Display-panel plants move large glass plates between cassettes, conveyors and process machines inside clean rooms. They need a floor-mounted six-axis industrial robot arm that carries a heavy gripper with its glass, works round the clock and doesn't dirty the air. Our robots are sold through system integrators, who fit their own gripper, valves and hoses. They need standard interfaces, free mounting points on the arm and parts that a trained fitter can change on site.

The gripper works between cassette frames, so the wrist has to be slim. Surfaces must wipe clean. The controller is a separate cabinet that already exists. The robot is set down by crane on floor plates that integrators already stock. It is a middle-priced machine: cost matters, but a stopped line costs the user more.

| Need | Target or limit |
|---|---|
| Payload | 166 kg, its centre of mass up to 200 mm beyond the tool face and 150 mm off the tool axis |
| Reach, swivel axis to wrist centre | 2,654 mm |
| Speed, three main axes | at least 100°/s |
| Speed, wrist | at least 150°/s roll and bend, 230°/s twist |
| Travel | swivel ±150°, wrist bend ±120°, roll and twist ±300° |
| Repeatability | ±0.3 mm |
| Width of the wrist | at most 360 mm |
| Mass without controller | at most 1,300 kg |
| Cleanliness | ISO 14644-1 class 6 |
| Supply to the motors | 200 V three-phase, from the cabinet |
| Air to the forearm | two 6 mm hoses, 5 bar |
| Tool flange | ISO 9409-1-125-6-M10 |
| Floor anchors | eight M20, at (±328, ±238) and (±238, ±328) mm from the swivel axis |
| Volume | 150 a year |

---

**What the glass asks of each joint**

I number the axes J1 (swivel) to J6 (twist). The load's centre lies 215 + 200 = 415 mm ahead of the wrist centre and 150 mm to the side, a lever of 441 mm. That puts 166 × 9.81 × 0.441 = 718 N m on J4 and J5, and 244 N m on J6.

The links are 310 mm from swivel to shoulder, an 1,100 mm lower arm, and a forearm 180 mm above the elbow and 1,230 mm long. The load's lever about the elbow is then 1.68 m, or 2.7 kN m. About the shoulder, with the lower arm 80° forward, it is 2.77 m, or 4.5 kN m. I estimate that the arm's own weight roughly doubles the shoulder figure.

**Keeping motors out of the wrist**

A J5 motor on its own axis would be simplest. The reducer ends 142 mm from the wrist's middle and the motor is 190 mm long, so one side alone would stand out 332 mm. With 130 mm on the other side, the wrist would be over 460 mm wide.

So the three wrist motors sit at the elbow, close to its axis, where their weight loads J3 little. Three concentric shafts carry their drives forward, and bevel pairs turn those for bend and twist inside the wrist. It is 322 mm wide over cover and screw heads. No cable enters it, so roll and twist need no slack. The price is many gears, and axes that the controller must uncouple.

**One-sided arm, no parallel link**

A link rod would let the J3 motor sit at the shoulder. That 23 kg motor costs J2 only 23 × 9.81 × 1.08 = 244 N m at the elbow. A rod adds open joints that wear in clean air, so the motor stays on the elbow axis.

**Holding up the shoulder**

J2 has a 54 N m motor and 52 × 76/20 = 198 : 1. At 85% efficiency that is 9.1 kN m, and the reducer's life limits it to 8.6 kN m. The stretched arm asks for about 9 kN m, more than the drive can give continuously.

A counterweight giving 5.1 kN m on a 0.5 m lever would weigh over a tonne. A gas tension spring weighs 12 kg. It pulls on a crank of 170 mm: about 30 kN × 169 mm = 5.1 kN m at 80° forward. It is at dead centre with the arm upright, where it can be fitted. The drive then holds about 4 kN m, by estimate, which at 100°/s takes 4 × 1.75 / 0.85 = 8.2 kW, close to the motor's 8.5 kW.

**The other drives**

J1 needs an open middle for the cables, so its motor stands 165 mm off the axis and drives a hollow reducer, 162 : 1 in all. Its peak of 7.8 kN m turns about 2,500 kg m² (estimated, arm stretched) up to 100°/s in some 0.6 s.

J3 gives 26 × 198 × 0.85 = 4.4 kN m against about 3.9 kN m with the forearm's and wrist's own weight, by estimate. J4 and J5 are good for 900 N m each and J6 for 400 N m, all set by reducer life. At 110, 170 and 260°/s no motor exceeds its top speed: J2 and J3 run at 3,620 rpm of 4,000, the wrist motors at about 3,100 of 3,500.

All six reducers are bought cycloidal units whose built-in bearings carry the joint; only the bend joint has one more bearing, on its far side. In the wrist, gear play upstream is divided by 35 to 71 before it reaches the tool.

**Iron below, aluminium above**

Base, swivel frame and lower arm are ductile iron. The lower arm is a hollow box with 16 mm walls. The full J2 peak of 16 kN m on its slimmest section (about 400 cm³) gives only some 40 MPa, so stiffness decides: aluminium in the same section would bend more than twice as far.

The elbow housing and forearm are cast aluminium A356, because their weight hangs on J2 and J3. The forearm is a tube of 144 mm with an 11 mm wall. The wrist body returns to iron, since its neck must stay slim enough for the wrist to bend ±135°.

At 150 a year, sand casting suits these cored shapes. It asks for draft, even walls and about 3 mm of stock on machined faces. Round wrist housings are turned from 6061 bar. Most brackets are 6 mm steel, laser-cut and bent.

**Gears we can make ourselves**

The gears are 16MnCr5, case-hardened to 60 HRC, with ground bores. We have no flank grinder or bevel generator, so flanks are superfinished in a tumbler and bevels are straight and milled. The mitre gears, 42 mm at 2,990 rpm, run at 6.6 m/s in oil. They will be louder than ground spirals; the buyer must be asked whether that will do.

**Smooth outside, air and cables**

Hood, dome and elbow shroud are 3 mm ABS, each shell formed over its own tool and trimmed; injection tools would not pay at this volume. Thin sheets close the shroud's left side.

The harness enters a connector box behind the base and rises through an 88 mm bore on the J1 axis. About 700 mm hang free there to take the twist. Two closed conduits then climb the left of the lower arm. A ramp tilts their upper clamp outward by 35°, so that the slack for J3 stands off sideways; an outrigger catches them beside the forearm. Two air hoses run along and end at a plate with six unions beside the forearm. J2's cables hang outside on the right.

**Stops**

Past 165° a dog on the swivel frame meets a sleeved steel pin 292 mm off the axis. The drive's peak presses it with 7,840 / 0.292 = 27 kN. The pin slips into the base and can be renewed. A runaway at 110°/s brings ½ × 2,500 × 1.92² = 4.6 kJ, and a drive that still pushes adds 7.84 × 0.26 = 2 kJ over the 15° of swivel to spare. The pin bends at 90 kN, and at that force 6.6 kJ takes 73 mm of travel. The sleeve's wall is only 25 mm thick, so the stop fails in a runaway. A longer buffer and stronger pin must be worked out within those 15°. J2 and J3 have urethane buffers, and a larger one catches the folding forearm; they still need the same energy sum.

**Building and mending it**

The J1 reducer goes into the swivel frame, and both onto the base. The three main motors, lower arm, elbow and forearm follow. The wrist is built and shimmed on a bench, then plugged onto two splines and held by twelve M10 bolts, so a fitter can exchange it whole. Wrist motors, balancer, harness and covers come last. Four M20 threads in the deck take lifting eyes. Grease nipples and oil plugs are reached from outside or under covers.

**Check against the brief**

- Payload: standing torque is met by estimate on J2 (about 4 of 8.6 kN m), J3 (3.9 of 4.4 kN m), J4 and J5 (718 of 900 N m) and J6 (244 of 400 N m). The longer forearm adds less than 100 N m to J2 and J3, and so does the wrist's own weight to J4 and J5. The moment load on the reducers' bearings is to be confirmed with their maker.
- Reach: missed by 18 mm. The links add up to 2,653 mm, and only with the lower arm level; at its 80° limit the wrist gets to 2,636 mm. Working at 90° would leave nothing for the buffers, and the balancer already uses 194 of its 200 mm there. The forearm must grow 18 mm (310 + 1,100 × sin 80° + 1,261 = 2,654), which puts 166 × 9.81 × 0.018 = 29 N m more load on J2 and J3. Its shafts grow with it, and it has to be worked out whether the inner one still whirls safely above the J6 motor's 3,500 rpm.
- Speed: gearing allows 110, 170 and 260°/s. Under full load at full stretch J3 needs about 8 kW at 100°/s from a 5.5 kW motor, so it can only do that briefly, and J2 has almost nothing in hand. Both motors' heat over the buyer's cycle must be worked out, and larger ones fitted if it is too much.
- Travel: met for the wrist, with ±135° bend, ±360° roll and twist. The swivel now has ±165°; that the longer J1 buffer leaves ±150° must still be checked. The three wrist axes have no hard stops; the controller limits them.
- Repeatability: to be tested.
- Round the clock: not shown. The reducers' ratings are for 6,000 hours and a year has 8,760, so their life must be worked out from the loads in use.
- Wrist width: met, 322 mm.
- Mass: not yet shown. I aimed at 1,120 kg; the sum of the pieces is nearer 1,170 of the 1,300 kg allowed, and wiring, lubricant and the changes below must be added.
- Class 6: to be tested. The outside conduits and J2 cables are the likeliest sources of particles. Wiping clean is missed at the open screw sockets, which must get caps.
- Supply, air and anchors: met, 200 V motors, two 6 mm hoses, eight 22 mm holes in the given places.
- Mounting points: met, two M10 and one M6 thread on the forearm, two M6 beside it for valves.
- Tool flange: threads, bore and dowel hole met, rim missed. The rim is 176 mm across where the standard has 160 mm, so a tool that centres on the outside does not fit. The rim must be turned to 160 mm, losing its spare outer threads.
- Volume: the processes suit it; whether the shop has the hours isn't shown and must be added up. Cost: not costed, which must be done before release.

Two weak spots remain. The conduits bend tightly when the forearm folds right back, so they are wear parts. If they don't keep the 70 mm radius they are made for, still to be worked out, their slack must change. The corner under the J6 motor in the elbow housing sees an estimated 95 MPa at peak torque, which needs a strain gauge on the first casting. Cast A356-T6 endures some 60 MPa of alternating stress, so endurance at that torque is missed, and a crack drops the load: the corner must be thickened, at some weight. The J6 motor's flange fills it from outside, so it has to be worked out how much metal must go in behind, and whether so thick a corner still casts sound.

Still to change before release, as none of it is in the model that follows: J1 stop, elbow corner, reach, flange rim, caps for the screw sockets.

design.py (build123d, millimetres) builds the pieces and their assembly, and ends with product, the parts list, where each made piece names the folder of its shop programs. Part 1 of 6:

FILE: design.py
"""Six-axis cleanroom handling robot: 166 kg payload, 2654 mm reach."""

import functools
import math
from typing import NamedTuple

from build123d import *


# ---------------------------------------------------------------- axes and pose
SHOULDER_X, SHOULDER_Z = 310, 745
ARM_LENGTH = 1100
FOREARM_RISE, FOREARM_LENGTH = 180, 1230
FLANGE_X = 215
LEAN = 24.5

# ---------------------------------------------------------------- base and connector box
BASE_SIDE, PLATE_UNDER, PLATE_TOP, PAD_TOP, PAD_SIDE = 764, 10, 22, 25, 160
ANCHOR_FAR, ANCHOR_MID, ANCHOR_NEAR = 328, 282, 238
DRUM_R, DRUM_SHEET, DRUM_FOOT, DRUM_TOP, DRUM_ARC = 382, 2, 96, 274, 159.6
DRUM_LUGS, DRUM_LUG_R, DRUM_LUG_TOP = (20, 70, 110, 152, -20, -70, -110), 388, 72  # the fourth holds the left wall's free end
PEDESTAL_TOP, PEDESTAL_WALL = 215, 35
DUCT_Z, DUCT_BORE = 68, 84
LEDGE_X, LEDGE_TOP = -159, 27  # clamped on a ledge at the duct's inner mouth, the bundles hang free while J1 twists them
STOP_R, STOP_SEAT, STOP_DOG = 292, 272, 30  # the J1 stop pin's radius and seat; the dog meets its sleeve 3 degrees past the range
STOP_PIN, STOP_SHANK, STOP_PIN_SUNK, STOP_POST, STOP_SLEEVE = 40, 80, 44, 126, (90, 46)
BOX_REAR, BOX_FRONT, BOX_RIGHT, BOX_LEFT, BOX_UNDER, BOX_TOP, BOX_WALL = -688, -448, -232, 108, 6, 202, 8
PLATE, SOCKET_SHEET = 3, 4  # lids, hatches and connector plates, and the tapped plate of the sockets

# ---------------------------------------------------------------- swivel frame
SKIRT_R, SKIRT_UNDER, SKIRT_TOP, SKIRT_LUGS = 397, 278, 305, 12
DECK_R, DECK_Z, DECK_UNDER, DECK_PAD = 373, 396, 376, 402
J1_FACE = 280
PANEL_Y, COLUMN_Y, COLUMN_FRONT, COLUMN_REAR = -205, -110, 326, 110
HOUSING_R, HOUSING_END, DOME_R, DOME_RIM, DOME_TIP = 176, 26, 166, -136, -312
CHUTE_WIDTH, CHUTE_DROP, CHUTE_SLOT = 94, 150, 54
LOCK_R, LOCK_D = 215, 22  # holes for the pin that locks the arm while its motor is out
J2_STRIKERS = (108, -88)  # faces of the lugs, from upright toward the front
HOOD_REAR, HOOD_FRONT, HOOD_UNDER, HOOD_TOP, HOOD_SEAM, HOOD_HALF = -378, 58, 482, 853, -10, 109
POST_X, POST_TOP = -322, 458
COVER_WALL, TRIM_GAP, COVER_WASHER = 3, 0.4, 2
BRACKET, BRACKET_BEND = 6, 8  # bent steel brackets, and the radius inside their bends
GANTRY_SEAT = -108
# Four threads M20 for eyes DIN 580 (860 kg each at 45 degrees) lie round the centre of mass; the slings go to a cross beam 1100 long, with the arm leaned back
EYES, EYE_SEAT, EYE_COLLAR, EYE_THREAD, EYE_BOSS = ((170, 402), (-170, 302), (-170, -302), (170, -302)), DECK_Z - 2, 42, 32, 50

# ---------------------------------------------------------------- balancer, left of the hood
# A gas spring pulls a crank on the arm's hub toward a lug on the deck. It is at dead centre with the arm upright, where it is fitted, and gives 5100 N m at 80 degrees
ANCHOR_X, ANCHOR_Z, ANCHOR_BOSS, PIN_FACE, CRANK_R = -250, 540, 48, 214, 170
PIN_SEAT, PIN_BOSS, BALANCER_EYE = (45, 36), 80, (40, 84, 28)  # the eyes hold spherical plain bearings GE 40
BARREL_D, BARREL_FROM, BARREL_TO, ROD_D, ROD_LENGTH, BALANCER_STROKE = 100, 100, 370, 32, 313, 200  # the stroke outlasts the travel of the J2 buffers

# ---------------------------------------------------------------- lower arm
ARM_PARTING, ARM_WALL, ARM_EDGE = 168, 16, 16
# along the arm: rear, front, right and left face
ARM_ROWS = [(50, -108, 122, 108, 190), (180, -104, 148, 110, 246), (300, -94, 153, 112, 254), (420, -82, 154, 112, 255), (550, -66, 154, 106, 248),
            (680, -56, 150, 102, 232), (800, -68, 142, 122, 226), (920, -90, 148, 138, 220), (1040, -112, 154, 140, 192)]
ARM_PORTS, ARM_PORT_X, ARM_PORT_D, ARM_PORT_FACE, PORT_CLAMP = (380, 650), 36, 64, 258, 64  # core holes
J2_BUFFER_R, J3_BUFFER_R, J3_BUFFER_ANGLE, BUFFER_TILT = 224, 212, 173, 12
BUFFER = (55, 42, 34)
HOLDER_SPIGOT = (34, 36)  # it stands in the arm and takes the blow off the screws
BIG_BUFFER, BIG_BUFFER_AT, FOLD_HOLDER = (46, 70, 56), (134, 70, 282), (56, 70, 64)  # it meets the forearm's bead before the wrist can reach the shoulder

# ---------------------------------------------------------------- elbow and forearm, from the elbow axis
J2_FACE, J3_FACE, MOTOR_WALL = 0, 56, 36  # the reducers' carrier faces, and the wall before each motor
J6_MOTOR_X, GEAR_CASE_REAR, GEAR_ROOM_FRONT, TUBE_ROOT, GEAR_CASE_FRONT, GEAR_CASE_BORE = 95, 180, 242, 268, 274, 172
ELBOW_SIDE, ELBOW_TOP, ELBOW_WALL, ELBOW_FILLET, MOTOR_WELL = -56, 238, 16, 8, 120  # the box between the J3 flange and the gear case
TUBE_R, TUBE_WALL, TUBE_BEAD, TUBE_PAD = 72, 11, 782, 84
ROOT_FLANGE, ROOT_CIRCLE, ROOT_R, ROOT_BEARING_X = 18, 192, 84, TUBE_ROOT + 6
NOSE_FLANGE, NOSE_CIRCLE, NOSE_SPIGOT, FLANGE_FILLET = 28, 170, 128, 3
NAME_PLATE_X, NAME_PLATE_LENGTH, NAME_PLATE_ARC, NAME_PLATE_TURN = 434, 210, 60, 170
SHROUD_SIDE, SHROUD_CREASE, SHROUD_RIM, SHROUD_NOSE, SHROUD_NOTCH = -238, -120, 66, 436, 88
# facets of the shroud: the way each looks, and its distance from the elbow axis at the side, the crease and the rim
SHROUD_FACETS = [(-46, 60, 157, 176), (-90, -182, -91, -78), (0, 330, 420, 436), (45, 446, 528, 539), (89, 326, 379, 404), (158, 166, 276, 345), (209, 56, 157, 176)]
SHROUD_HEEL, SHROUD_HEEL_Y = [(-252, -40, 14), (-66, -146, 14), (0, 0, 14), (-246, 112, 14)], -108
CONDUIT_D, CLAMP, CLAMP_HOLES = 33.5, (66, 30, 42), ((26, 0), (-26, 0))
BUNDLE_D, TIE_POST = 22, 50
TWIN_BORES = ((25, 8.5), (15, -13.5))  # diameter and place, for the power bundle and for the J2 lead

# ---------------------------------------------------------------- wrist, from the wrist centre
ROLL_REAR, ROLL_SEAM, ROLL_FACE, NECK_FLANGE = -337, -258, -216, 14
ROLL_WALL, ROLL_MOUTH = 12, -306
BODY_HALF, CHEEK_Y = 62, 66
RING_R, RING_FACE, WRIST_COVER_HEIGHT = 122, -108, 84
TRANSFER_X, TRANSFER_FLOOR, TRANSFER_RIM, CARTRIDGE_CIRCLE = 96, 92, 118, 58
BLOCK_FACE, BLOCK_HALF, TWIST_R, TWIST_END = 136, 84, 82, 185
FLANGE_R, FLANGE_THICK = 88, 29

# ---------------------------------------------------------------- gears: module, teeth, teeth
# Every gear is case-hardened to 60 HRC and its bore ground. For want of a gear grinder, the flanks are superfinished in the tumbler
# For want of a bevel generator, the bevel teeth are straight and milled; they run in oil at 6.6 m/s at most
J1_GEARS = (2.5, 24, 108)
INPUT_GEARS = (1.5, 20, 76)
ELBOW_GEARS = (2, 52, 80)
TRANSFER_GEARS = (2, 48, 48)
J5_BEVELS, J5_BEVEL_FACE = (3, 16, 32), 13
MITRES, MITRE_FACE, MITRE_BACK = (3, 14, 14), 9, 31.5
BACKLASH = 0.08
SHIM = 0.5  # behind each bevel gear or under its cartridge, picked in steps of 0.1 to set its mesh
SPLINE, SPLINE_PLAY, HOB_RUN = 0.6, 0.02, 10  # the wrist shafts' involute splines: module, play, and the neck that the hob runs out in
PITCH = {3: 0.5, 4: 0.7, 5: 0.8, 6: 1, 8: 1.25, 10: 1.5, 12: 1.75, 16: 2, 20: 2.5, 40: 1.5}
CLEARANCE = {3: 3.4, 4: 4.5, 5: 5.5, 6: 6.6, 8: 9, 10: 11, 12: 13.5, 16: 17.5}
HEAD = {3: 5.5, 4: 7, 5: 8.5, 6: 10, 8: 13, 10: 16, 12: 18, 16: 24}
WASHERS = {6: (6.4, 12, 1.6), 8: (8.4, 16, 1.6), 10: (10.5, 20, 2), 12: (13, 24, 2.5)}  # ISO 7089, 300 HV, under each head that loads aluminium
WIDE_WASHER, SEALING_WASHER = (8.4, 18, 2.5), (5.2, 7.5, 1)  # the first spreads an M8's 29 kN to 150 MPa on cast aluminium
SLIP, TIGHT, SNUG = 0.04, 0.03, 0.016  # off a shaft that slips in, on one that is pressed in, and on a bearing seat
SPIGOT_SLIP, LIP_SQUEEZE = 0.12, 1.1  # off a housing's spigot, and on a shaft seal's lip
DOWEL_PLAY, DOWEL_FLOAT = 0.04, 1  # across a dowel's slot, and each way along it
SEAT_H7 = 0.04  # on a reducer's seat; those too wide for the boring head are circled with a finishing cut
CORNER_SEAL = {1.5: 2.05, 2: 2.75}  # an O-ring's cord, and the chamfer that squeezes it by a fifth at the root of a spigot


class Motor(NamedTuple):
    square: float
    corners: float
    spigot: float
    circle: float
    bolt: int
    flange: float
    stator: float
    brake_d: float
    brake: float
    encoder_d: float
    length: float
    shaft: float
    shoulder: float
    clip: float


class Reducer(NamedTuple):
    """z runs from the carrier's output face into the unit."""

    ratio: int
    carrier: float
    length: float
    bore: float
    case: float
    case_from: float
    case_to: float
    flange: float = 0
    flange_from: float = 0
    flange_to: float = 0

    def planets(self):
        """Where the gears on the cranks begin."""
        return self.length + 2


# bought units
MAIN_MOTOR = Motor(180, 224, 114.3, 200, 12, 16, 150, 150, 200, 90, 245, 32, 14, 54)
SHOULDER_MOTOR = MAIN_MOTOR._replace(square=200, corners=250, spigot=180, circle=215, stator=200, brake=235, length=268)
WRIST_MOTOR = Motor(130, 165, 110, 145, 8, 12, 115, 112, 155, 62, 190, 22, 17, 55)
J1_REDUCER = Reducer(36, 320, 125, 150, 370, 13, 110, 440, 30, 65)
J2_REDUCER = Reducer(52, 315, 156, 52, 353, 30, 126, 395, 42, 70)
J3_REDUCER = Reducer(52, 240, 116, 52, 286, 12, 106, 330, 42, 70)
J4_REDUCER = Reducer(71, 150, 74, 46, 204, 8, 75)  # its case is the barrel of the nose; it is driven from behind, so its bore passes only the two inner shafts
J5_REDUCER = Reducer(35, 150, 80, 30, 202, 8, 74)
J6_REDUCER = Reducer(69, 112, 59, 24, 150, 6, 40)
PLANET_FACE, SPIGOT_SEAL = 12, 4.5
BEARINGS = {"6002": (15, 32, 9), "6006": (30, 55, 13), "6206": (30, 62, 16), "6910": (50, 72, 12), "6814": (70, 90, 10)}
KEYS = {12: (4, 4, 12), 15: (5, 5, 12), 20: (6, 6, 18), 22: (6, 6, 28), 30: (6, 6, 14), 32: (10, 8, 32), 50: (6, 6, 20)}  # the hollow 30 and 50 shafts take small keys

X, Y, Z = Vector(1, 0, 0), Vector(0, 1, 0), Vector(0, 0, 1)
CUT, KEEP = Mode.SUBTRACT, Mode.INTERSECT


# ================================================================ sketching
def facing(at, out, turn=0):
    """The place at a point whose z looks along out."""
    return Plane(at, Y if abs(out.X) > 0.999 else X - out * out.X, out).location * Rot(0, 0, turn)


def level(z):
    return Plane.XY.offset(z)


def side(y):
    """A sketch in x and z; it extrudes toward -y."""
    return Plane.XZ.offset(-y)


def cross(x):
    """A sketch in y and z."""
    return Plane.YZ.offset(x)


def polar(r, angle, z=0):
    return Vector(r * math.cos(math.radians(angle)), r * math.sin(math.radians(angle)), z)


def point(place, *at):
    return (place * Pos(*at)).position


def way(place, along):
    return point(place, along) - place.position


def ring(at, out, circle, count, first=0):
    return [point(facing(at, out), polar(circle / 2, first + 360 * k / count)) for k in range(count)]


def outline(*corners):
    """A face through corners (x, y) or (x, y, radius)."""
    spots, edges, ends = [Vector(c[0], c[1]) for c in corners], [], []
    for k, corner in enumerate(corners):
        here = spots[k]
        if len(corner) < 3:
            ends.append((here, here))
            continue
        back, on = (spots[k - 1] - here).normalized(), (spots[(k + 1) % len(spots)] - here).normalized()
        reach = corner[2] / math.tan(math.radians(back.get_angle(on)) / 2)
        ends.append((here + back * reach, here + on * reach))
        edges.append(Edge.make_tangent_arc(ends[-1][0], -back, ends[-1][1]))
    edges += [Edge.make_line(ends[k - 1][1], ends[k][0]) for k in range(len(ends)) if (ends[k - 1][1] - ends[k][0]).length > 1e-6]
    face = Face(Wire(edges))
    return face if face.normal_at().Z > 0 else -face


def oblong(x0, x1, y0, y1, radius=0):
    return outline(*[(x, y, radius) if radius else (x, y) for x, y in ((x0, y0), (x1, y0), (x1, y1), (x0, y1))])


def disc(d, x=0, y=0, bore=0):
    rims = [Wire.make_circle(size / 2, Plane((x, y, 0))) for size in (d, bore) if size]
    return Face(rims[0], rims[1:])


def polygon(flats, sides=6):
    return outline(*[tuple(polar(flats / 2 / math.cos(math.pi / sides), 360 * (k + 0.5) / sides))[:2] for k in range(sides)])


def belt(*wheels):
    """The face inside a belt that runs anticlockwise round wheels (x, y, radius)."""
    spans = []
    for (x0, y0, r0), (x1, y1, r1) in zip(wheels, wheels[1:] + wheels[:1]):
        heading = math.degrees(math.atan2(y1 - y0, x1 - x0) + math.asin((r0 - r1) / math.hypot(x1 - x0, y1 - y0)))
        spans.append((Vector(x0, y0) + polar(r0, heading - 90), Vector(x1, y1) + polar(r1, heading - 90)))
    arcs = [Edge.make_tangent_arc(b, b - a, c) for (a, b), (c, _) in zip(spans, spans[1:] + spans[:1])]
    return Face(Wire([edge for span, arc in zip(spans, arcs) for edge in (Edge.make_line(*span), arc)]))


def rod(at, along, d, length):
    return Solid.make_cylinder(d / 2, length, Plane(facing(at, along)))


def spun(profile, at=(0, 0, 0), along=Z):
    """A profile of (radius, height) revolved about an axis."""
    return facing(at, along) * Solid.revolve(Plane.XZ * outline(*profile), 360, Axis.Z)


def broken(*corners):
    """A turning profile of (radius, z); a third number chamfers that corner."""
    spots, profile = [Vector(c[0], c[1]) for c in corners], []
    for k, corner in enumerate(corners):
        near = (spots[k - 1], spots[(k + 1) % len(spots)])
        profile += [tuple(spots[k] + (n - spots[k]).normalized() * corner[2])[:2] for n in near] if len(corner) > 2 else [corner]
    return profile


def softened(face, depth, radius):
    """A prism whose starting face has rounded edges."""
    prism = Solid.extrude(face, face.normal_at() * depth)
    return prism.fillet(radius, prism.faces().sort_by(Axis((0, 0, 0), face.normal_at() * depth))[0].edges())


def drafted(face, depth, draft=2):
    return Solid.extrude_taper(face if depth > 0 else -face, face.normal_at() * depth, draft)


# ================================================================ machined features
class Hole(NamedTuple):
    """Drilled, tapped or reamed, from a mouth that looks along out."""

    at: Vector
    out: Vector
    d: float
    depth: float
    kind: str = "drilled"
    blind: bool = False
    fine: float = 0

    def pitch(self):
        return self.fine or PITCH[self.d]

    def drill(self):
        """The drill's diameter, and how deep that goes."""
        if self.kind == "tapped":
            return round(self.d - self.pitch(), 2), self.depth + 3 * self.pitch() * self.blind
        return (self.d - 0.2, self.depth + 0.5 * self.blind) if self.kind == "reamed" else (self.d, self.depth)

    def solid(self):
        d, depth = self.drill()
        end = [(d / 2, self.depth), (d / 2, depth)] if depth > self.depth else []
        profile = [(0, -1), (self.d / 2, -1), (self.d / 2, self.depth), *end, (0, depth + 0.3 * d * self.blind)]
        return spun(profile, self.at, -self.out)


class Seat(NamedTuple):
    """A milled or bored recess with a lead-in; cored is the hole that is there before."""

    at: Vector
    out: Vector
    d: float
    depth: float
    lead: float = 0
    cored: float = 0

    def solid(self):
        r = self.d / 2
        mouth = [(r + self.lead, 0), (r, self.lead)] if self.lead else [(r, 0)]
        return spun([(0, 0), *mouth, (r, self.depth), (0, self.depth)], self.at, -self.out)


class Flat(NamedTuple):
    """A face milled down from the stock that stands over it."""

    face: Face
    out: Vector
    stock: float = 4

    def solid(self):
        return Solid.extrude(self.face, self.out * self.stock)


class Slot(Flat):
    """A dowel's slot, milled into a finished face."""


class Screws(NamedTuple):
    """Like screws: the points under their heads, the way the heads look, and how much they clamp."""

    d: int
    length: float
    seats: list
    out: Vector
    grip: float
    standard: str = "ISO4762"
    washer: tuple = ()

    def on(self, place):
        """The same screws, as the piece at that place has them."""
        back = place.inverse()
        return self._replace(seats=[point(back, Vector(s)) for s in self.seats], out=way(back, self.out))

    def over(self, washer):
        """The same screws, each raised on a washer."""
        return self._replace(seats=[Vector(s) + self.out * washer[2] for s in self.seats], grip=self.grip + washer[2], washer=washer)

    def clear_from_joint(self, flange):
        """The holes through the flange under the heads, drilled from its other face."""
        return [Hole(hole.at - self.out * flange, -self.out, hole.d, flange + 1) for hole in self.clear()]

    def clear(self, sunk=0):
        _, washer_d, under = self.washer or (0, 0, 0)
        bearing_d = max(washer_d, HEAD[self.d] + (self.d >= 10))
        floors = [Vector(s) - self.out * under for s in self.seats]
        holes = [Hole(s, self.out, CLEARANCE[self.d], self.grip - under + 1) for s in floors]
        return holes + [Seat(s + self.out * sunk, self.out, bearing_d + 1, sunk) for s in floors if sunk]

    def tapped(self, through=0):
        depth = through + 1 if through else self.length - self.grip + 2 * PITCH[self.d]
        return [Hole(Vector(s) - self.out * self.grip, self.out, self.d, depth, "tapped", not through) for s in self.seats]

    def placed(self, link=Location()):
        return [link * facing(s, self.out) * make_screw(self.standard, self.d, self.length) for s in self.seats]


class Dowel(NamedTuple):
    """A hardened pin that clocks a bolted joint. It is pressed into the face at its middle, which looks along out."""

    at: Vector
    out: Vector
    d: int
    length: int

    def seat(self):
        return Hole(self.at, self.out, self.d, self.length / 2 + 0.5, "reamed", True)

    def socket(self, place):
        """The hole in the other piece, on which the first stands at that place."""
        return self.seat()._replace(at=point(place, self.at), out=-way(place, self.out))

    def slot(self, place):
        """Far from a spigot, its seat in the other piece is a slot along the radius: it clocks, and leaves the centring to the spigot."""
        depth, r = self.length / 2 + 0.5, (self.d + DOWEL_PLAY) / 2
        floor = Plane(self.at + self.out * depth, self.at - self.out * self.at.dot(self.out), -self.out)
        return Slot(place * floor.location * oblong(-r - DOWEL_FLOAT, r + DOWEL_FLOAT, -r, r, r), -way(place, self.out), depth)

    def beyond(self, wall, hand):
        """Where it is pressed through a wall: the end that stands out along out, or against it."""
        return Dowel(self.at + self.out * (hand * wall / 2), self.out * hand, self.d, self.length - wall)

    def placed(self, place):
        return place * facing(self.at - self.out * self.length / 2, self.out) * make_ring(0, self.d, self.length)


class Outlet(NamedTuple):
    """Where a reducer's old grease leaves, about the reducer's axis: a way from the radius inner out to the radius mouth."""

    angle: float
    z: float
    inner: float
    mouth: float

    def at(self, radius, unit=Location()):
        return unit * facing(polar(radius, self.angle, self.z), polar(1, self.angle))

    def plugged(self, radius, unit=Location()):
        thread = port(self.at(radius, unit), 10, 10, True)._replace(fine=1)
        return [thread, Hole(thread.at - thread.out * 13, thread.out, 8.5, radius - 13 - self.inner, blind=True)]

    def passage(self, out, depth, unit=Location()):
        return Hole(point(unit, polar(self.inner, self.angle)), way(unit, out), 8, depth, blind=True)


def machine(cuts):
    for kind in (Flat, Seat, Hole):
        if tools := [cut.solid() for cut in cuts if isinstance(cut, kind)]:
            add(tools, mode=CUT)


def port(place, depth, d=6, blind=False):
    """The thread for a nipple, plug or post that stands at a place."""
    return Hole(place.position, way(place, Z), d, depth, "tapped", blind)


def oil_port(place, depth):
    return port(place, depth, 10)._replace(fine=1)


class Strip(NamedTuple):
    """A bent bracket: the corners of its middle line in a plane, and its width along that plane's normal. Tabs widen a leg, and lie in its middle plane."""

    plane: Plane
    path: list
    width: float
    thickness: float = BRACKET
    tabs: tuple = ()

    def radius(self):
        return BRACKET_BEND if self.thickness == BRACKET else self.thickness

    def section(self):
        spots, t, flanks = [Vector(p) for p in self.path], self.thickness, []
        legs = [(b - a).normalized() for a, b in zip(spots, spots[1:])]
        for hand in (1, -1):
            flank = []
            for here, a, b in zip(spots, legs[:1] + legs, legs + legs[-1:]):
                corner = here + Z.cross(a + b) * (hand * t / 2 / (1 + a.dot(b)))
                turn = a.cross(b).Z * hand
                flank.append((corner.X, corner.Y, self.radius() + t * (turn < 0)) if abs(turn) > 1e-6 else (corner.X, corner.Y))
            flanks += flank[::hand]
        return self.plane * outline(*flanks)


# ================================================================ teeth and keys
def flank(module, teeth, backlash=BACKLASH):
    """Radius and half angle of an involute tooth, from where the involute starts to the tip."""
    pitch, pressure = module * teeth / 2, math.radians(20)
    base = pitch * math.cos(pressure)
    rolls = [math.sqrt((r / base) ** 2 - 1) for r in (max(base * 1.0005, pitch - 1.25 * module), pitch + module)]
    half = (math.pi * module / 2 - backlash) / (2 * pitch) + math.tan(pressure) - pressure
    steps = [rolls[0] + (rolls[1] - rolls[0]) * k / 4 for k in range(5)]
    return [(base * math.hypot(1, t), math.degrees(half - t + math.atan(t))) for t in steps]


def toothed(module, teeth, backlash=BACKLASH):
    """A spur gear's outline, with a tooth on +x."""
    curve, root, step, edges = flank(module, teeth, backlash), module * (teeth / 2 - 1.25), 360 / teeth, []
    foot = curve[0][1]
    for k in range(teeth):
        rise, fall = ([polar(r, k * step + hand * a) for r, a in curve] for hand in (-1, 1))
        edges += [Edge.make_spline(rise), Edge.make_line(rise[-1], fall[-1]), Edge.make_spline(fall[::-1])]
        if curve[0][0] > root + 1e-6:
            edges += [Edge.make_line(polar(root, k * step - foot), rise[0]), Edge.make_line(fall[0], polar(root, k * step + foot))]
        edges.append(Edge.make_line(polar(root, k * step + foot), polar(root, (k + 1) * step - foot)))
    return Face(Wire(edges))


class Splined(NamedTuple):
    """An involute spline that fits within a shaft's diameter, with a tooth on +x."""

    d: float

    def teeth(self):
        return round(self.d / SPLINE) - 2

    def tip(self):
        return self.d / 2 - 0.05

    def bore(self):
        """The radius of a hub before it is broached."""
        return self.d / 2 - 0.95

    def neck(self, z, toward=1):
        return self.d / 2 - 1.45, self.d / 2 + 1, *sorted((z, z + toward * HOB_RUN))

    def broach(self):
        curve, step = flank(SPLINE, self.teeth(), 0), 360 / self.teeth()
        return [tuple(polar(r, k * step + hand * a))[:2] for k in range(self.teeth()) for hand in (-1, 1) for r, a in curve[::-hand]]

    def hobbed(self, z0, z1):
        hobbed(SPLINE, self.teeth(), z0 - 1, z1 + 1, SPLINE_PLAY)

    def broached(self, z0, z1):
        extrude(level(z0) * outline(*self.broach()), z1 - z0, mode=CUT)


class Bevel(NamedTuple):
    """A straight bevel gear on z with its apex at the origin; spiral teeth need a generator"""

    module: float
    teeth: int
    mate: int
    face: float

    def cone(self):
        """Pitch angle, outer cone distance, and the scale of the teeth's small end."""
        distance = self.module * math.hypot(self.teeth, self.mate) / 2
        return math.atan2(self.teeth, self.mate), distance, 1 - self.face / distance

    def at(self, height, scale=1):
        """Radius and z of a point that stands so high over the pitch cone."""
        angle, distance, _ = self.cone()
        return scale * (distance * math.sin(angle) + height * math.cos(angle)), scale * (distance * math.cos(angle) - height * math.sin(angle))

    def rim(self):
        """The blank from the foot of the small end, over the tips, to the foot of the large end."""
        small, foot = self.cone()[2], -1.5 * self.module
        return [tuple(round(v, 2) for v in self.at(*spot)) for spot in ((foot, small), (self.module, small), (self.module, 1), (foot, 1))]

    def wall(self):
        """One wall of the gap on +x at the large end, from the root outward: half width and height."""
        virtual = self.teeth / math.cos(self.cone()[0])
        curve = [polar(r, 180 / virtual - a) for r, a in flank(self.module, virtual)]
        spots = [(p.Y + BACKLASH / 2, p.X - self.module * virtual / 2) for p in curve]
        spots = [s for s in spots if s[1] > -1.1 * self.module]
        return [(min(spots[0][0], 0.6 * self.module) - 0.1, -1.25 * self.module), *spots, (spots[-1][0] + 0.3, spots[-1][1] + 0.5)]

    def gaps(self):
        wall, ends = self.wall(), []
        for scale in (self.cone()[2] - 0.02, 1.02):
            left, right = ([Vector(self.at(h, scale)[0], hand * w * scale, self.at(h, scale)[1]) for w, h in wall[::hand]] for hand in (1, -1))
            top, root = ([Edge.make_line(a, b) for a, b in zip(run, run[1:])] for run in (left[-2:] + right[:2], right[-2:] + left[:2]))
            ends.append(Wire([Edge.make_spline(left[1:-1]), *top, Edge.make_spline(right[1:-1]), *root]))
        gap = Solid.make_loft(ends, ruled=True)
        return [Rot(0, 0, 360 * k / self.teeth) * gap for k in range(self.teeth)]


def key_floor(d):
    return d / 2 - {4: 2.5, 5: 3, 6: 3.5, 10: 5}[KEYS[d][0]]


def key_roof(d):
    return key_floor(d) + KEYS[d][1] + 0.3


def key_place(d, z):
    return Plane((key_floor(d), 0, z), Z, X).location


def key_outline(d):
    width, _, length = KEYS[d]
    return oblong(-length / 2, length / 2, -width / 2, width / 2, width / 2)


def keyseat(d, z):
    """The seat of a parallel key in a shaft, on +x."""
    return Flat(key_place(d, z) * key_outline(d), X, d / 2 - key_floor(d) + 0.5)


def keyway(d, z0, z1):
    """The way of a parallel key in a hub, on +x."""
    return Solid.extrude(level(z0) * oblong(0, key_roof(d), -KEYS[d][0] / 2, KEYS[d][0] / 2), Z * (z1 - z0))


def centres(gears):
    return gears[0] * (gears[1] + gears[2]) / 2


# ================================================================ where the links stand
SHOULDER = Vector(SHOULDER_X, 0, SHOULDER_Z)
ARM = Location(SHOULDER, (0, -LEAN, 0))
ELBOW = Z * ARM_LENGTH  # on the lower arm
FORE = Location(point(ARM, ELBOW))
TUBE = Z * FOREARM_RISE  # the forearm's axis, from the elbow
WRIST = FORE * Pos(TUBE + X * FOREARM_LENGTH)
TUBE_END = FOREARM_LENGTH + ROLL_REAR
MOTOR_PITCH = centres(ELBOW_GEARS)
J2_ARM_FACE, J3_ARM_FACE = J2_FACE + J2_REDUCER.flange_to, J3_FACE + J3_REDUCER.flange_to
BOTH = (1, -1)
ANCHOR = Vector(ANCHOR_X, PIN_FACE, ANCHOR_Z)
CRANK = (Vector(ANCHOR_X, 0, ANCHOR_Z) - SHOULDER).normalized() * CRANK_R + Y * PIN_FACE  # on the lower arm
# Fresh grease or oil goes in on one side of each reducer, and the old leaves by a plug M10x1 on the other
OUTLETS = {J1_REDUCER: Outlet(270, -17, 88, 192), J2_REDUCER: Outlet(-22.5, -13, 84, HOUSING_R), J3_REDUCER: Outlet(270, -10, 74, 141.2),
           J4_REDUCER: Outlet(90, 30, 77, 102), J5_REDUCER: Outlet(22.5, 35, 77, RING_R), J6_REDUCER: Outlet(60, 26, 56, TWIST_R)}


def round_shoulder(angle):
    """A place on the shoulder axis, with z so far from upright toward the front."""
    return Location(SHOULDER, (0, angle, 0))


# ================================================================ castings as poured, and the rooms that their cores leave
def pin_boss(at, depth):  # for a pin of the balancer
    return spun([(0, -depth), (PIN_BOSS / 2 + 1, -depth, 8), (PIN_BOSS / 2 - 1, 3, 3), (0, 3)], at, Y)


@functools.cache
def base_form():
    half, inner = BASE_SIDE / 2, DRUM_R - DRUM_SHEET - 0.2
    near = half - PAD_SIDE
    with BuildPart() as base:
        add(drafted(level(PLATE_UNDER) * oblong(-half, half, -half, half, 24), PLATE_TOP - PLATE_UNDER))
        pad = outline((near, half - 2, 8), (near - 24, half - 84, 12), (half - 84, near - 24, 12), (half - 2, near, 8), (half - 2, half - 2, 22))
        for k in range(4):
            add([drafted(level(PLATE_UNDER) * Rot(0, 0, 90 * k) * pad, rise) for rise in (PAD_TOP + 3 - PLATE_UNDER, -PLATE_UNDER - 3)])
        wall = [(338, 16), (372, 16), (364, 30, 8), (366, 60, 20), (DRUM_R - 0.5, DRUM_FOOT - 8), (DRUM_R - 0.5, DRUM_FOOT), (inner, DRUM_FOOT), (inner - 1, 118, 4), (354, 118, 4)]
        add(spun(wall))
        add(spun([(0, 16), (226, 16), (204, 32, 12), (186, PEDESTAL_TOP + 9, 4), (0, PEDESTAL_TOP + 9)]))
        rib = loft([level(16) * oblong(180, 352, -11, 11), level(100) * oblong(180, 362, -8, 8)], mode=Mode.PRIVATE)
        add([Rot(0, 0, 45 * k) * rib for k in range(-3, 4)])
        # the post of the J1 stop, with a cross web down to the plate and a rib to the tower
        add(spun([(0, 110), (45, 110), (45, 176, 30), (STOP_POST / 2, 214, 20), (STOP_POST / 2 - 1, STOP_SEAT + 3, 3), (0, STOP_SEAT + 3)], -X * STOP_R))
        extrude(cross(-STOP_R - 10) * outline((-160, 16), (160, 16), (66, STOP_SEAT - 8), (-66, STOP_SEAT - 8)), 20)
        extrude(side(10) * oblong(-366, -STOP_R, 110, STOP_SEAT - 8), 20)
        add(spun([(0, -120), (17, -120, 8), (STOP_SHANK / 2 - 6, -STOP_PIN_SUNK - 12, 20), (STOP_SHANK / 2 - 4, 4), (0, 4)], (-STOP_R, 0, STOP_SEAT)), mode=CUT)
        add(rod((0, -170, PEDESTAL_TOP + OUTLETS[J1_REDUCER].z), -Y, 26, OUTLETS[J1_REDUCER].mouth - 170))
        for angle in DRUM_LUGS:
            add(Rot(0, 0, angle) * drafted(level(PLATE_UNDER) * belt((368, 0, 19), (DRUM_LUG_R, 0, 17)), DRUM_LUG_TOP - PLATE_UNDER))
        # the front post and the rear tower carry the ends of the drum walls
        tower = Plane.XZ * outline((356, 104), (inner - 3, 104), (inner, 200), (inner, DRUM_TOP - 2), (360, DRUM_TOP - 2))
        add([Rot(0, 0, middle - arc / 2) * Solid.revolve(tower, arc, Axis.Z) for middle, arc in ((0, 8), (180, 52))])
        extrude(cross(BOX_FRONT) * outline((-66, 14), (66, 14), (60, 126, 30), (-60, 126, 30)), 280)
        extrude(cross(BOX_FRONT) * outline((-108, 12), (108, 12), (108, 130, 8), (-108, 130, 8)), 92)
        add([drafted(level(0) * oblong(-416, -372, y - 16, y + 16, 10), 108) for y in (-70, 70)], mode=CUT)
    return base.part


@functools.cache
def base_room():
    with BuildPart() as room:
        add(spun([(0, -30), (176, -30), (176, 30), (164, PEDESTAL_TOP - PEDESTAL_WALL - 3, 12), (0, PEDESTAL_TOP - PEDESTAL_WALL - 3)]))
        add(rod(Z * 100, Z, 94, 160))
        add(rod((BOX_FRONT - 50, 0, DUCT_Z), X, DUCT_BORE, 400))
        extrude(level(LEDGE_TOP) * oblong(LEDGE_X - 17, LEDGE_X + 17, -35, 35, 8), 2 * CLAMP[2] + BRACKET + 3)
        extrude(level(PLATE_UNDER) * oblong(LEDGE_X - 25, LEDGE_X + 9, -38, 38, 8), LEDGE_TOP - PLATE_UNDER, mode=CUT)
    return room.part


@functools.cache
def box_form():
    with BuildPart() as box:
        extrude(level(BOX_UNDER) * oblong(BOX_REAR - 2, BOX_FRONT + 2, BOX_RIGHT - 2, BOX_LEFT), BOX_TOP + 2 - BOX_UNDER)
        fillet(box.edges(), 7)
    return box.part


BOX_PAD = 26
BOX_LID = (-644, -460, -196, 64)
AIR_PLATE, SPARE_PLATE = (-684, -594, 12, 166), (-584, -492, 76, 180)
SOCKET_PLATE = (-150, 98, 16, 192)


def inset(sides, by):
    return sides[0] + by, sides[1] - by, sides[2] + by, sides[3] - by


@functools.cache
def box_room():
    with BuildPart() as room:
        extrude(level(BOX_UNDER + BOX_WALL) * oblong(*inset((BOX_REAR, BOX_FRONT, BOX_RIGHT, BOX_LEFT), BOX_WALL)), BOX_TOP - BOX_UNDER - 2 * BOX_WALL)
        fillet(room.edges(), 4)
        extrude(level(BOX_UNDER) * oblong(BOX_FRONT - 64, BOX_FRONT, -36, 36, 4), BOX_PAD - BOX_UNDER, mode=CUT)
        extrude(level(BOX_TOP - 20) * oblong(*inset(BOX_LID, 17), 8), 50)
        extrude(cross(BOX_REAR - 30) * oblong(*inset(SOCKET_PLATE, 17), 8), 50)
        for plate in (AIR_PLATE, SPARE_PLATE):
            extrude(side(BOX_RIGHT + 20) * oblong(*inset(plate, 15), 8), 50)
        add(rod((BOX_FRONT - 20, 0, DUCT_Z), X, DUCT_BORE, 50))
    return room.part


HATCH = (-116, 138, 404, 568)
USER_PAD = ((-70, 619), (-21, 619), (-21, 669))
FORK_PADS = (74, 111)
J2_CORED = J2_REDUCER.carrier - 7
CORE_PRINT = 470  # how far the frame's cores run out into the mould


@functools.cache
def frame_form():
    with BuildPart() as frame:
        add(spun([(0, J1_FACE - 3), (228, J1_FACE - 3), (232, DECK_UNDER - 4, 10), (350, DECK_UNDER - 4, 10), (354, SKIRT_UNDER), (SKIRT_R, SKIRT_UNDER, 3),
                  (SKIRT_R - 1, SKIRT_TOP - 4, 6), (DECK_R + 1, SKIRT_TOP + 2, 8), (DECK_R - 1, DECK_Z, 12), (0, DECK_Z)]))
        add([spun([(0, 0), (15, 0), (14, 30, 4), (0, 30)], at) for at in ring(Z * SKIRT_UNDER, Z, 2 * SKIRT_R - 2, SKIRT_LUGS)])
        extrude(level(J1_FACE + 2) * oblong(224, 358, -STOP_DOG / 2, STOP_DOG / 2), DECK_UNDER - J1_FACE)  # the dog of the J1 stop
        pad = softened(-(cross(DECK_R + 9) * oblong(-19, 19, 322, DECK_Z - 1, 5)), 34, 3)
        add([Rot(0, 0, hand * angle) * pad for angle in FORK_PADS for hand in BOTH])
        add([Rot(0, 0, hand * 90) * softened(-(cross(DECK_R + 3) * oblong(-42, 62, 326, 384, 6)), 20, 2) for hand in BOTH])
        extrude(side(-DECK_R) * outline((-26, 361), (24, 361), (24, 354), (48, 365), (24, 376), (24, 369), (-26, 369)), 5)  # a cast arrow for the sense of J1
        add([Rot(0, 0, hand * 129) * softened(-(cross(SKIRT_R + 8) * oblong(-44, 44, 290, DECK_Z - 4, 6)), 48, 4) for hand in BOTH])
        add(Rot(0, 0, 150) * Solid.revolve(Plane.XZ * outline((340, 380), (360, 326), (426, 334, 8), (426, DECK_Z + 3, 8), (340, DECK_Z + 3)), 66, Axis.Z))
        add(Rot(0, 0, 153) * Solid.revolve(Plane.XZ * outline((375, 320), (410, 320), (408, 380, 8), (377, 380, 8)), 60, Axis.Z), mode=CUT)
        extrude(level(DECK_Z - 6) * motor_outline(MAIN_MOTOR, -centres(J1_GEARS)), DECK_PAD + 9 - DECK_Z)
        add(rod(Z * (DECK_Z - 6), Z, 140, DECK_PAD + 6 - DECK_Z))
        add([drafted(level(DECK_Z - 8) * oblong(POST_X - 32, POST_X + 32, y - 26, y + 26, 5), POST_TOP + 11 - DECK_Z) for y in (-92, 72)])
        add(softened(-(level(DECK_PAD + 3) * oblong(130, 236, 196, 262, 8)), 14, 2))
        # bosses for the lifting eyes, the first an ear that reaches out past the conduit, and the balancer's lug
        add(drafted(level(DECK_Z) * belt((*EYES[0], 25), (158, 318, 27)), EYE_SEAT - EYE_BOSS - DECK_Z))
        add([spun([(0, -EYE_BOSS), (21, -EYE_BOSS, 5), (23, -14), (0, -14)], (x, y, EYE_SEAT)) for x, y in EYES[1:]])
        lug = belt((ANCHOR_X, ANCHOR_Z, PIN_BOSS / 2 - 4), (ANCHOR_X - 32, DECK_Z - 10, 8), (ANCHOR_X + 142, DECK_Z - 10, 8))
        add([softened(side(PIN_FACE - 3) * lug, 36, 5), pin_boss(ANCHOR, ANCHOR_BOSS)])
        # column and shoulder housing
        rows = [(DECK_Z - 6, COLUMN_Y - 8, 158, COLUMN_FRONT + 4), (DECK_Z + 14, COLUMN_Y - 2, 150, COLUMN_FRONT), (446, COLUMN_Y - 2, 146, COLUMN_FRONT),
                (504, COLUMN_Y - 2, 64, COLUMN_FRONT + 4), (552, COLUMN_Y - 2, HOUSING_END - 2, COLUMN_FRONT + 22), (640, COLUMN_Y - 2, HOUSING_END - 2, COLUMN_FRONT + 70)]
        loft([level(z) * outline((COLUMN_REAR, y0, 12), (front, y0, 44), (front, y1, 14), (COLUMN_REAR, y1, 12)) for z, y0, y1, front in rows], ruled=True)
        add(rod((262, COLUMN_Y + 6, DECK_Z - 6), Z, 48, 210))
        spigot = DOME_R - COVER_WALL - 0.5
        add(spun([(0, DOME_RIM - 22), (spigot - 2, DOME_RIM - 22), (spigot, DOME_RIM + 2), (DOME_R, DOME_RIM + 2), (DOME_R + 2, -66, 30), (HOUSING_R, -46, 30),
                  (HOUSING_R, HOUSING_END, 3), (0, HOUSING_END)], SHOULDER, Y))
        add(rod(SHOULDER + Z * (HOUSING_R - 2), Z, 120, 4), mode=CUT)  # the casting stands on this flat while its underside is milled
        for angle, hand in zip(J2_STRIKERS, BOTH):
            lug = outline((0, 150), (hand * 110, 120), (hand * 82, 226, 10), (0, 238, 6))
            buttress = outline((0, -14), (hand * 112, -14), (hand * 112, HOUSING_END - 1), (hand * 78, HOUSING_END - 1), (hand * 54, J2_ARM_FACE - 6, 8), (0, J2_ARM_FACE - 6))  # it backs all of the striker
            lug = softened(-(side(-14) * lug), J2_ARM_FACE + 10, 4) & Solid.extrude(level(100) * buttress, Z * 150)
            add(round_shoulder(angle) * (lug - rod(Y * (HOUSING_END - 1), Y, J2_REDUCER.flange + 6, 60)))
        extrude(side(COLUMN_Y + 22) * outline((40, 700), (150, 700), (170, 826), (40, 826, 6)), COLUMN_Y + 22 - GANTRY_SEAT)
        # junction box on the right side
        panel = outline((-135, DECK_Z - 6), (204, DECK_Z - 6), (204, 600), (160, 746), (37, 746, 30), (-133, 582, 40))
        box = softened(-(side(PANEL_Y) * panel), 82, 8) & Solid.extrude(level(380) * outline((-140, -210), (120, -210), (210, -207, 60), (210, -100), (-140, -100)), Z * 400)
        add(box - spun([(0, -220), (DOME_R + 34, -220), (DOME_R + 6, -180), (DOME_R + 4, DOME_RIM + 4), (0, DOME_RIM + 4)], SHOULDER, Y))
        extrude(side(COLUMN_Y + 20) * outline((46, DECK_Z - 6), (198, DECK_Z - 6), (198, 620), (150, 738), (46, 738)), 36)
        extrude(side(PANEL_Y + 2) * belt(*[(x, z, 14) for x, z in USER_PAD]), 5)
        extrude(side(PANEL_Y + 2) * oblong(*inset(HATCH, 1), 6), 6)
    return frame.part


@functools.cache
def frame_room():
    with BuildPart() as room:
        add(spun([(0, 240), (182, 240), (182, 322), (204, 330, 4), (204, DECK_UNDER, 5), (53, DECK_UNDER), (53, 430), (0, 430)]))
        add(rod((-centres(J1_GEARS), 0, DECK_UNDER - 6), Z, 76, 60))
        add([rod(at, Z, 30, 6) for at in ring((-centres(J1_GEARS), 0, DECK_UNDER - 3), Z, MAIN_MOTOR.circle, 4, 45)], mode=CUT)  # bosses keep the motor's bolt holes blind
        add(spun([(0, -CORE_PRINT), (151, -CORE_PRINT), (151, -190), (149, -MOTOR_WALL - 3, 5), (30, -MOTOR_WALL - 3), (30, 3), (J2_CORED / 2, 3), (J2_CORED / 2, 9), (167, 9),
                  (167, CORE_PRINT), (0, CORE_PRINT)], SHOULDER, Y))
        column = outline((-90, DECK_Z + 4, 14), (122, DECK_Z + 4, 14), (122, 436, 14), (44, 494, 14), (2, 548, 14), (2, 620, 14), (-90, 620, 14))
        add(softened(-(cross(COLUMN_FRONT - 22) * column), 204, 12) - rod(SHOULDER - Y * 100, Y, 2 * HOUSING_R + 6, 120))
        extrude(cross(COLUMN_REAR) * oblong(-60, 20, 470, 530, 10), -COLUMN_REAR - CORE_PRINT)
        extrude(side(-135) * oblong(120, 184, DECK_Z + 6, 576, 8), 36)
        add(softened(-(side(PANEL_Y + 12) * outline((-121, DECK_Z + 6, 8), (150, DECK_Z + 6, 8), (150, 590, 8), (80, 730, 8), (42, 730, 8), (-119, 574, 8))), 58, 5))
        extrude(side(PANEL_Y + 20) * oblong(*inset(HATCH, 26), 10), PANEL_Y + 20 + CORE_PRINT)
        extrude(side(-116) * oblong(-90, 20, 420, 470, 12), 30)
    return room.part


def arm_section(z, x0, x1, y0, y1, wall=0):
    """A box with rounded edges, drafted both ways from the parting."""
    x0, x1, y0, y1, radius = x0 + wall, x1 - wall, y0 + wall, y1 - wall, ARM_EDGE - wall / 2
    right, left = ((abs(y - ARM_PARTING)) * math.tan(math.radians(2)) for y in (y0, y1))
    corners = [(x0 + right, y0, radius), (x1 - right, y0, radius), (x1, ARM_PARTING), (x1 - left, y1, radius), (x0 + left, y1, radius), (x0, ARM_PARTING)]
    return level(z) * outline(*corners)


ARM_HUB_FLOOR, ARM_HUB_BACK = 191, 212
HOLDERS = [Pos(0, J2_ARM_FACE, J2_BUFFER_R), Pos(ELBOW) * Rot(0, J3_BUFFER_ANGLE, 0) * Pos(0, J3_ARM_FACE, J3_BUFFER_R)]
ARM_COVERS = [Location((ARM_PORT_X, ARM_PORT_FACE, z), (0, turn, 0)) for z, turn in zip(ARM_PORTS, (0, 190))]
ARM_LOCK = point(Rot(0, 110, 0), Z * LOCK_R)

@functools.cache
def arm_form():
    with BuildPart() as arm:
        loft([arm_section(*row) for row in ARM_ROWS])
        for at, r, face, widest, knee, back in ((Vector(), 200, J2_ARM_FACE - 3, 112, 152, 150), (ELBOW, 168, J3_ARM_FACE - 3, ARM_PARTING, 188, 140)):
            add(spun([(0, face), (r - 2, face), (r, widest), (r - 3, knee, 8), (back, ARM_HUB_BACK, 30), (0, ARM_HUB_BACK)], at, Y))
        lugs = (outline((-100, 140), (104, 140), (136, 212, 20), (62, 254, 150), (-62, 254, 150), (-136, 212, 20)), belt((ARM_LOCK.X, ARM_LOCK.Z, 26), (ARM_LOCK.X * 0.75, ARM_LOCK.Z * 0.75, 36)))
        add([softened(side(depth + J2_ARM_FACE - 3) * lug, depth, 8) for lug, depth in zip(lugs, (56, 42))])
        pads = [(oblong(70, 142, 248, 322, 8), BIG_BUFFER_AT[1] - 3), (outline((-72, 850, 10), (66, 850, 10), (70, 970), (-88, 970)), J3_ARM_FACE - 3),
                (outline((-72, 246), (76, 246), (76, 322), (-8, 362, 110), (-72, 336, 20)), 107), (oblong(-54, 32, 394, 468, 4), 107),
                (oblong(82, 126, 398, 470, 4), 107), (outline((-78, 778, 8), (-30, 778), (-30, 900), (-100, 900, 8)), 130)]
        for pad, face in pads:
            add(drafted(side(ARM_PARTING) * pad, ARM_PARTING - face, 1.5))
        add(pin_boss(CRANK, 84))
        for place in ARM_COVERS:
            add(place * drafted(side(-58) * oblong(-56, 56, -56, 86, 14), -61, 3))
    return arm.part


@functools.cache
def arm_room():
    with BuildPart() as room:
        loft([arm_section(*row, ARM_WALL) for row in ARM_ROWS[1:-1]])
        heel = Solid.extrude(cross(-82) * outline((186, 130), (212, 130, 6), (224, 172), (224, 190), (186, 190)), X * 196)
        head = Solid.extrude(cross(-68) * outline((157, 908), (200, 908), (190, 980, 6), (157, 980, 6)), X * 192)
        add([heel, head - rod(ELBOW + Y * 100, Y, 340, 160)])
        add(spun([(0, 100), (194, 100), (194, 142), (177, 179), (154, 182), (148, 196), (0, 196)], along=Y), mode=CUT)
        add([place * spun([(0, 0), (32, 0), (30, HOLDER_SPIGOT[1] + 26, 6), (0, HOLDER_SPIGOT[1] + 26)], along=Y) for place in HOLDERS], mode=CUT)
        add([rod((ARM_PORT_X, 180, z), Y, ARM_PORT_D, 130) for z in ARM_PORTS])
        shoulder, elbow = J2_REDUCER.case / 2 - 3, J3_REDUCER.case / 2 - 3
        add(spun([(0, 20), (shoulder, 20), (shoulder, 134), (162, 162, 4), (137, 164), (135, 178, 4), (100, ARM_HUB_FLOOR, 6), (0, ARM_HUB_FLOOR)], along=Y))
        add(spun([(0, 20), (elbow, 20), (elbow, 172), (135, ARM_HUB_FLOOR, 4), (0, ARM_HUB_FLOOR)], ELBOW, Y))
    return room.part


def motor_outline(motor, x=0, y=0, less=0):
    half = motor.square / 2 - less
    return oblong(x - half, x + half, y - half, y + half, 20)


ELBOW_POST, APRON_PAD = TUBE + (214, 10 - MOTOR_PITCH, 76), Vector(248, SHROUD_RIM, 54)
J3_STRIKER = (22, 47)  # from the forearm's direction upward; it meets its buffer 2 degrees past the range
# A rib between the motors and a cheek on the left lead the forearm's pull from the gear case's ring straight into the box
ELBOW_RIB, ELBOW_CHEEK = (16, 120), 84  # the rib's thickness and outer radius, and the cheek's face
ELBOW_LUGS = [point(facing(TUBE, X), polar(116, angle, GEAR_CASE_FRONT - 2)) for angle in (30, 226)]  # for the bolts of the milling fixture


@functools.cache
def elbow_form():
    with BuildPart() as housing:
        add(spun([(0, J3_FACE - MOTOR_WALL - 3), (140, J3_FACE - MOTOR_WALL - 3, 6), (142, SHROUD_RIM), (0, SHROUD_RIM)], along=Y))
        top = FOREARM_RISE - WRIST_MOTOR.square / 2 - 3
        extrude(side(100) * oblong(-150, 150, top, 150), 100, mode=CUT)  # the J6 motor lies over the flange
        # a closed box carries the gear case, and its rear wall wraps the J3 motor
        box = outline((30, -137), (76, -134, 60), (GEAR_CASE_FRONT - 3, 55, 30), (GEAR_CASE_FRONT - 3, ELBOW_TOP), (J6_MOTOR_X + 3, ELBOW_TOP), (J6_MOTOR_X + 3, top), (30, top))
        well = spun([(0, -100), (MOTOR_WELL + 2, -100), (MOTOR_WELL, J3_FACE - MOTOR_WALL - 3, 6), (0, J3_FACE - MOTOR_WALL - 3)], along=Y)
        horns = Solid.extrude(level(-150) * outline((0, ELBOW_SIDE), (J6_MOTOR_X - 3, ELBOW_SIDE), (42, J3_FACE - MOTOR_WALL - 3), (0, J3_FACE - MOTOR_WALL - 3)), Z * 300)
        add(Solid.extrude(side(ELBOW_SIDE) * box, Y * (SHROUD_RIM - 2 - ELBOW_SIDE)) - well - horns)
        add(spun([(0, GEAR_CASE_REAR - 3), (104, GEAR_CASE_REAR - 3, 8), (106, GEAR_CASE_FRONT + 3), (0, GEAR_CASE_FRONT + 3)], TUBE, X))
        for y, z in ((0, MOTOR_PITCH), (-MOTOR_PITCH, 0)):
            add(softened(-(cross(GEAR_ROOM_FRONT + 9) * motor_outline(WRIST_MOTOR, y, FOREARM_RISE + z, 1)), GEAR_ROOM_FRONT - GEAR_CASE_REAR + 12, 10))
        extrude(cross(GEAR_CASE_REAR + 2) * Pos(0, FOREARM_RISE) * outline((-112, 60), (0, 0), (98, 36), (60, 124), (-60, 112)), GEAR_ROOM_FRONT + 4 - GEAR_CASE_REAR)  # gussets beside the motors' pockets
        wall = GEAR_CASE_REAR - 3
        cove = outline((wall - 9, -2), (wall + 12, -2), (wall + 12, 9), (wall, 9), (wall, 0, ELBOW_FILLET), (wall - 9, 0))
        extrude(side(ELBOW_CHEEK) * Pos(0, ELBOW_TOP) * cove, ELBOW_CHEEK - ELBOW_SIDE)
        extrude(Plane((0, ELBOW_SIDE, ELBOW_TOP), X, -Z) * cove, ELBOW_TOP - top - 4)
        extrude(level(ELBOW_TOP) * outline((126, 60), (wall + 12, 60), (wall + 12, ELBOW_CHEEK), (162, ELBOW_CHEEK, 16)), -96)
        rib = outline((J6_MOTOR_X + 10, 50), (wall + 12, 50), (wall + 12, ELBOW_RIB[1]), (wall, ELBOW_RIB[1], 10), (J6_MOTOR_X + 10, 78))
        extrude(Plane(TUBE, X, -Y - Z) * rib, ELBOW_RIB[0] / 2, both=True)
        add([rod(ELBOW_POST, -Z, 22, 16), rod(APRON_PAD, -Y, 18, 6)])
        extrude([Plane(at, Y * at.Y + Z * (at.Z - FOREARM_RISE), X) * belt((0, 0, 11), (-14, 0, 14)) for at in ELBOW_LUGS], -14)
        extrude(cross(J6_MOTOR_X - 3) * oblong(-63, SHROUD_RIM, FOREARM_RISE - 63, FOREARM_RISE + 63, 14), 28)
        add(rod((J6_MOTOR_X - 7, 100, top + 3), -Y, 20, 200), mode=CUT)  # a cove rounds the corner under the J6 motor
        striker = [tuple(polar(r, angle))[:2] for r, angle in ((190, J3_STRIKER[0]), (234, J3_STRIKER[0]), (234, J3_STRIKER[1]), (190, J3_STRIKER[1]))]
        extrude(side(J3_ARM_FACE - 8) * outline(*[(*p, 4) for p in striker]), 60)
    return housing.part


@functools.cache
def elbow_room():
    with BuildPart() as room:
        inner = GEAR_CASE_BORE / 2 - 3
        add(rod(-Y * 240, Y, 60, 400))
        add(spun([(0, 60), (24, 60), (24, GEAR_CASE_REAR + 14), (inner + 4, GEAR_CASE_REAR + 14, 3), (inner + 4, GEAR_ROOM_FRONT + 2), (inner, GEAR_ROOM_FRONT + 6), (inner, GEAR_CASE_FRONT + 32), (0, GEAR_CASE_FRONT + 32)], TUBE, X))
        for at in (TUBE + Z * MOTOR_PITCH, TUBE - Y * MOTOR_PITCH):
            add(spun([(0, 150), (52, 150), (52, GEAR_CASE_REAR + 10), (56, GEAR_CASE_REAR + 13), (56, GEAR_ROOM_FRONT, 4), (0, GEAR_ROOM_FRONT)], at, X))
            extrude(Plane(at, X, TUBE - at) * oblong(GEAR_CASE_REAR + 14, GEAR_ROOM_FRONT, -36, 36, 6), 80)
        hollow = outline((124, -62, 8), (246, 58, 8), (170, 58, 8), (170, 138, 8), (120, 138, 8), (120, 72, 8), (142, 10, 100))
        add(softened(side(J3_FACE - 20) * hollow, J3_FACE - 20 - ELBOW_SIDE - ELBOW_WALL, 5))
        add(rod((168, 0, 28), -Y, 44, 240))
    return room.part


TUBE_BOSSES, NOSE_BOSS = (578, 684), 834
BRACKET_BOSSES = [(x, FOREARM_RISE + z) for x, z in ((421, 22), (421, -22), (492, 36), (492, 6))]  # two for the junction bracket and two for the outrigger


@functools.cache
def tube_form():
    with BuildPart() as tube:
        rear, end = GEAR_CASE_FRONT, TUBE_END
        root, nose = rear + ROOT_FLANGE + 2, end - NOSE_FLANGE - 2
        beads = [(TUBE_R + rise, TUBE_BEAD + x, 2) for x, rise in ((-12, 0), (-8, 4), (-3, 4), (0, 1), (3, 4), (8, 4), (12, 0))]
        add(spun([(0, rear - 9), (89, rear - 9), (90, rear - 3), (106, rear - 3), (106, root, 3), (ROOT_R, root, 3), (TUBE_R, rear + 100, 200), *beads,
                  (TUBE_R, nose, 3), (94, nose, 3), (104, end - 8, 4), (104, end + 3), (0, end + 3)], TUBE, X))
        add([spun([(0, 60), (15, 60), (13, TUBE_R + 14, 3), (0, TUBE_R + 14)], TUBE + X * x) for x in TUBE_BOSSES])
        add(spun([(0, 60), (8, 60), (7, TUBE_R + 14, 2), (0, TUBE_R + 14)], TUBE + X * NOSE_BOSS))
        add([spun([(0, 46), (14, 46), (12, TUBE_PAD, 2), (0, TUBE_PAD)], (x, 0, z), Y) for x, z in BRACKET_BOSSES])
    return tube.part


@functools.cache
def tube_room():
    rear, end, bore = GEAR_CASE_FRONT, TUBE_END, TUBE_R - TUBE_WALL
    return spun([(0, rear - 60), (31, rear - 60), (31, rear + 18), (bore + 8, rear + 18, 6), (bore, rear + 100, 200), (bore, end + 60), (0, end + 60)], TUBE, X)


NECK_CORED, NECK_BORE = 50, 56
# along the neck: half width, half height, corner radius
NECK_ROWS = [(-204, 52, 52, 50), (-188, 48, 44, 42), (-174, 45, 38, 36), (-160, 44, 35, 32), (-140, 44, 34, 28), (-100, 44, 35.5, 24), (-10, 44, 35.5, 24)]


@functools.cache
def wrist_form():
    with BuildPart() as body:
        loft([cross(x) * oblong(-w, w, -h, h, r) for x, w, h, r in NECK_ROWS], ruled=True)
        add(spun([(0, -BODY_HALF - 3), (74.5, -BODY_HALF - 3), (74.5, -34, 8), (60, -26, 9), (60, -4, 8), (38, 8, 12), (38, BODY_HALF + 3), (0, BODY_HALF + 3)], along=Y))
        fillet(body.edges(Select.NEW), 8)
        add(spun([(0, ROLL_FACE - 3), (74.5, ROLL_FACE - 3), (74.5, ROLL_FACE + NECK_FLANGE + 2, 4), (0, ROLL_FACE + NECK_FLANGE + 2)], along=X))
    return body.part


@functools.cache
def wrist_room():
    with BuildPart() as room:
        add(spun([(0, -250), (NECK_CORED / 2, -250), (NECK_CORED / 2, -58), (28.5, -55), (28.5, -10), (0, -10)], along=X))
        add(spun([(0, -90), (49, -90), (49, -54), (52.5, -52), (52.5, -12, 3), (27, -12), (27, 31), (21, 33), (21, 90), (0, 90)], along=Y))
    return room.part


def transfer_outline(radius):
    return belt((0, 0, radius), (TRANSFER_X, 0, radius))


@functools.cache
def bend_form():
    front, half = BLOCK_FACE + 3, BLOCK_HALF
    with BuildPart() as housing:
        add(spun([(0, RING_FACE - 3), (RING_R, RING_FACE - 3), (RING_R, -CHEEK_Y, 8), (0, -CHEEK_Y)], along=Y))
        block = Solid.extrude(cross(60) * oblong(-half, half, -half, half, 28), X * (front - 60))
        add(softened(-(side(-half) * outline((40, -114), (front - 6, -half + 4, 8), (front - 6, half - 4, 8), (40, 114))), half - CHEEK_Y - 2, 6))  # webs blend the ring into the block
        # the neck swings through the middle, 135 degrees each way
        gap = outline((0, -100), (156, -100), (80, -24), (80, 24), (156, 100), (0, 100))
        add(block - Solid.extrude(side(52) * gap, -Y * 104) - Solid.extrude(side(CHEEK_Y) * oblong(0, 80, -100, 100), -Y * 2 * CHEEK_Y))
        add(spun([(0, 3), (31, 3, 5), (31, 46), (44, 50), (44, CHEEK_Y + 2), (0, CHEEK_Y + 2)], X * TRANSFER_X, Y))
        extrude(side(TRANSFER_FLOOR - 4) * belt((0, 0, 66), (66, 0, 66)), TRANSFER_FLOOR - 4 - CHEEK_Y)
        extrude(side(TRANSFER_FLOOR - 4) * oblong(TRANSFER_X, front, -50, 50), TRANSFER_FLOOR - 4 - CHEEK_Y)  # joins the block to the transfer case all round the front cartridge's seat
        extrude(side(TRANSFER_RIM + 3) * transfer_outline(67), TRANSFER_RIM + 10 - TRANSFER_FLOOR)
    return housing.part


@functools.cache
def bend_room():
    with BuildPart() as room:
        add(rod(-Y * 140, Y, J5_REDUCER.case - 4, 140 - CHEEK_Y))
        add(softened(-(side(TRANSFER_FLOOR) * transfer_outline(53)), 60, 2))
        add(rod(Y * 60, Y, 84, 40))
        add(spun([(0, 9), (25, 9, 3), (25, 31), (21, 33), (21, 65), (33, 65), (33, 100), (0, 100)], X * TRANSFER_X, Y))
        add(spun([(0, 100), (26, 100, 3), (26, 170), (0, 170)], along=X))
    return room.part
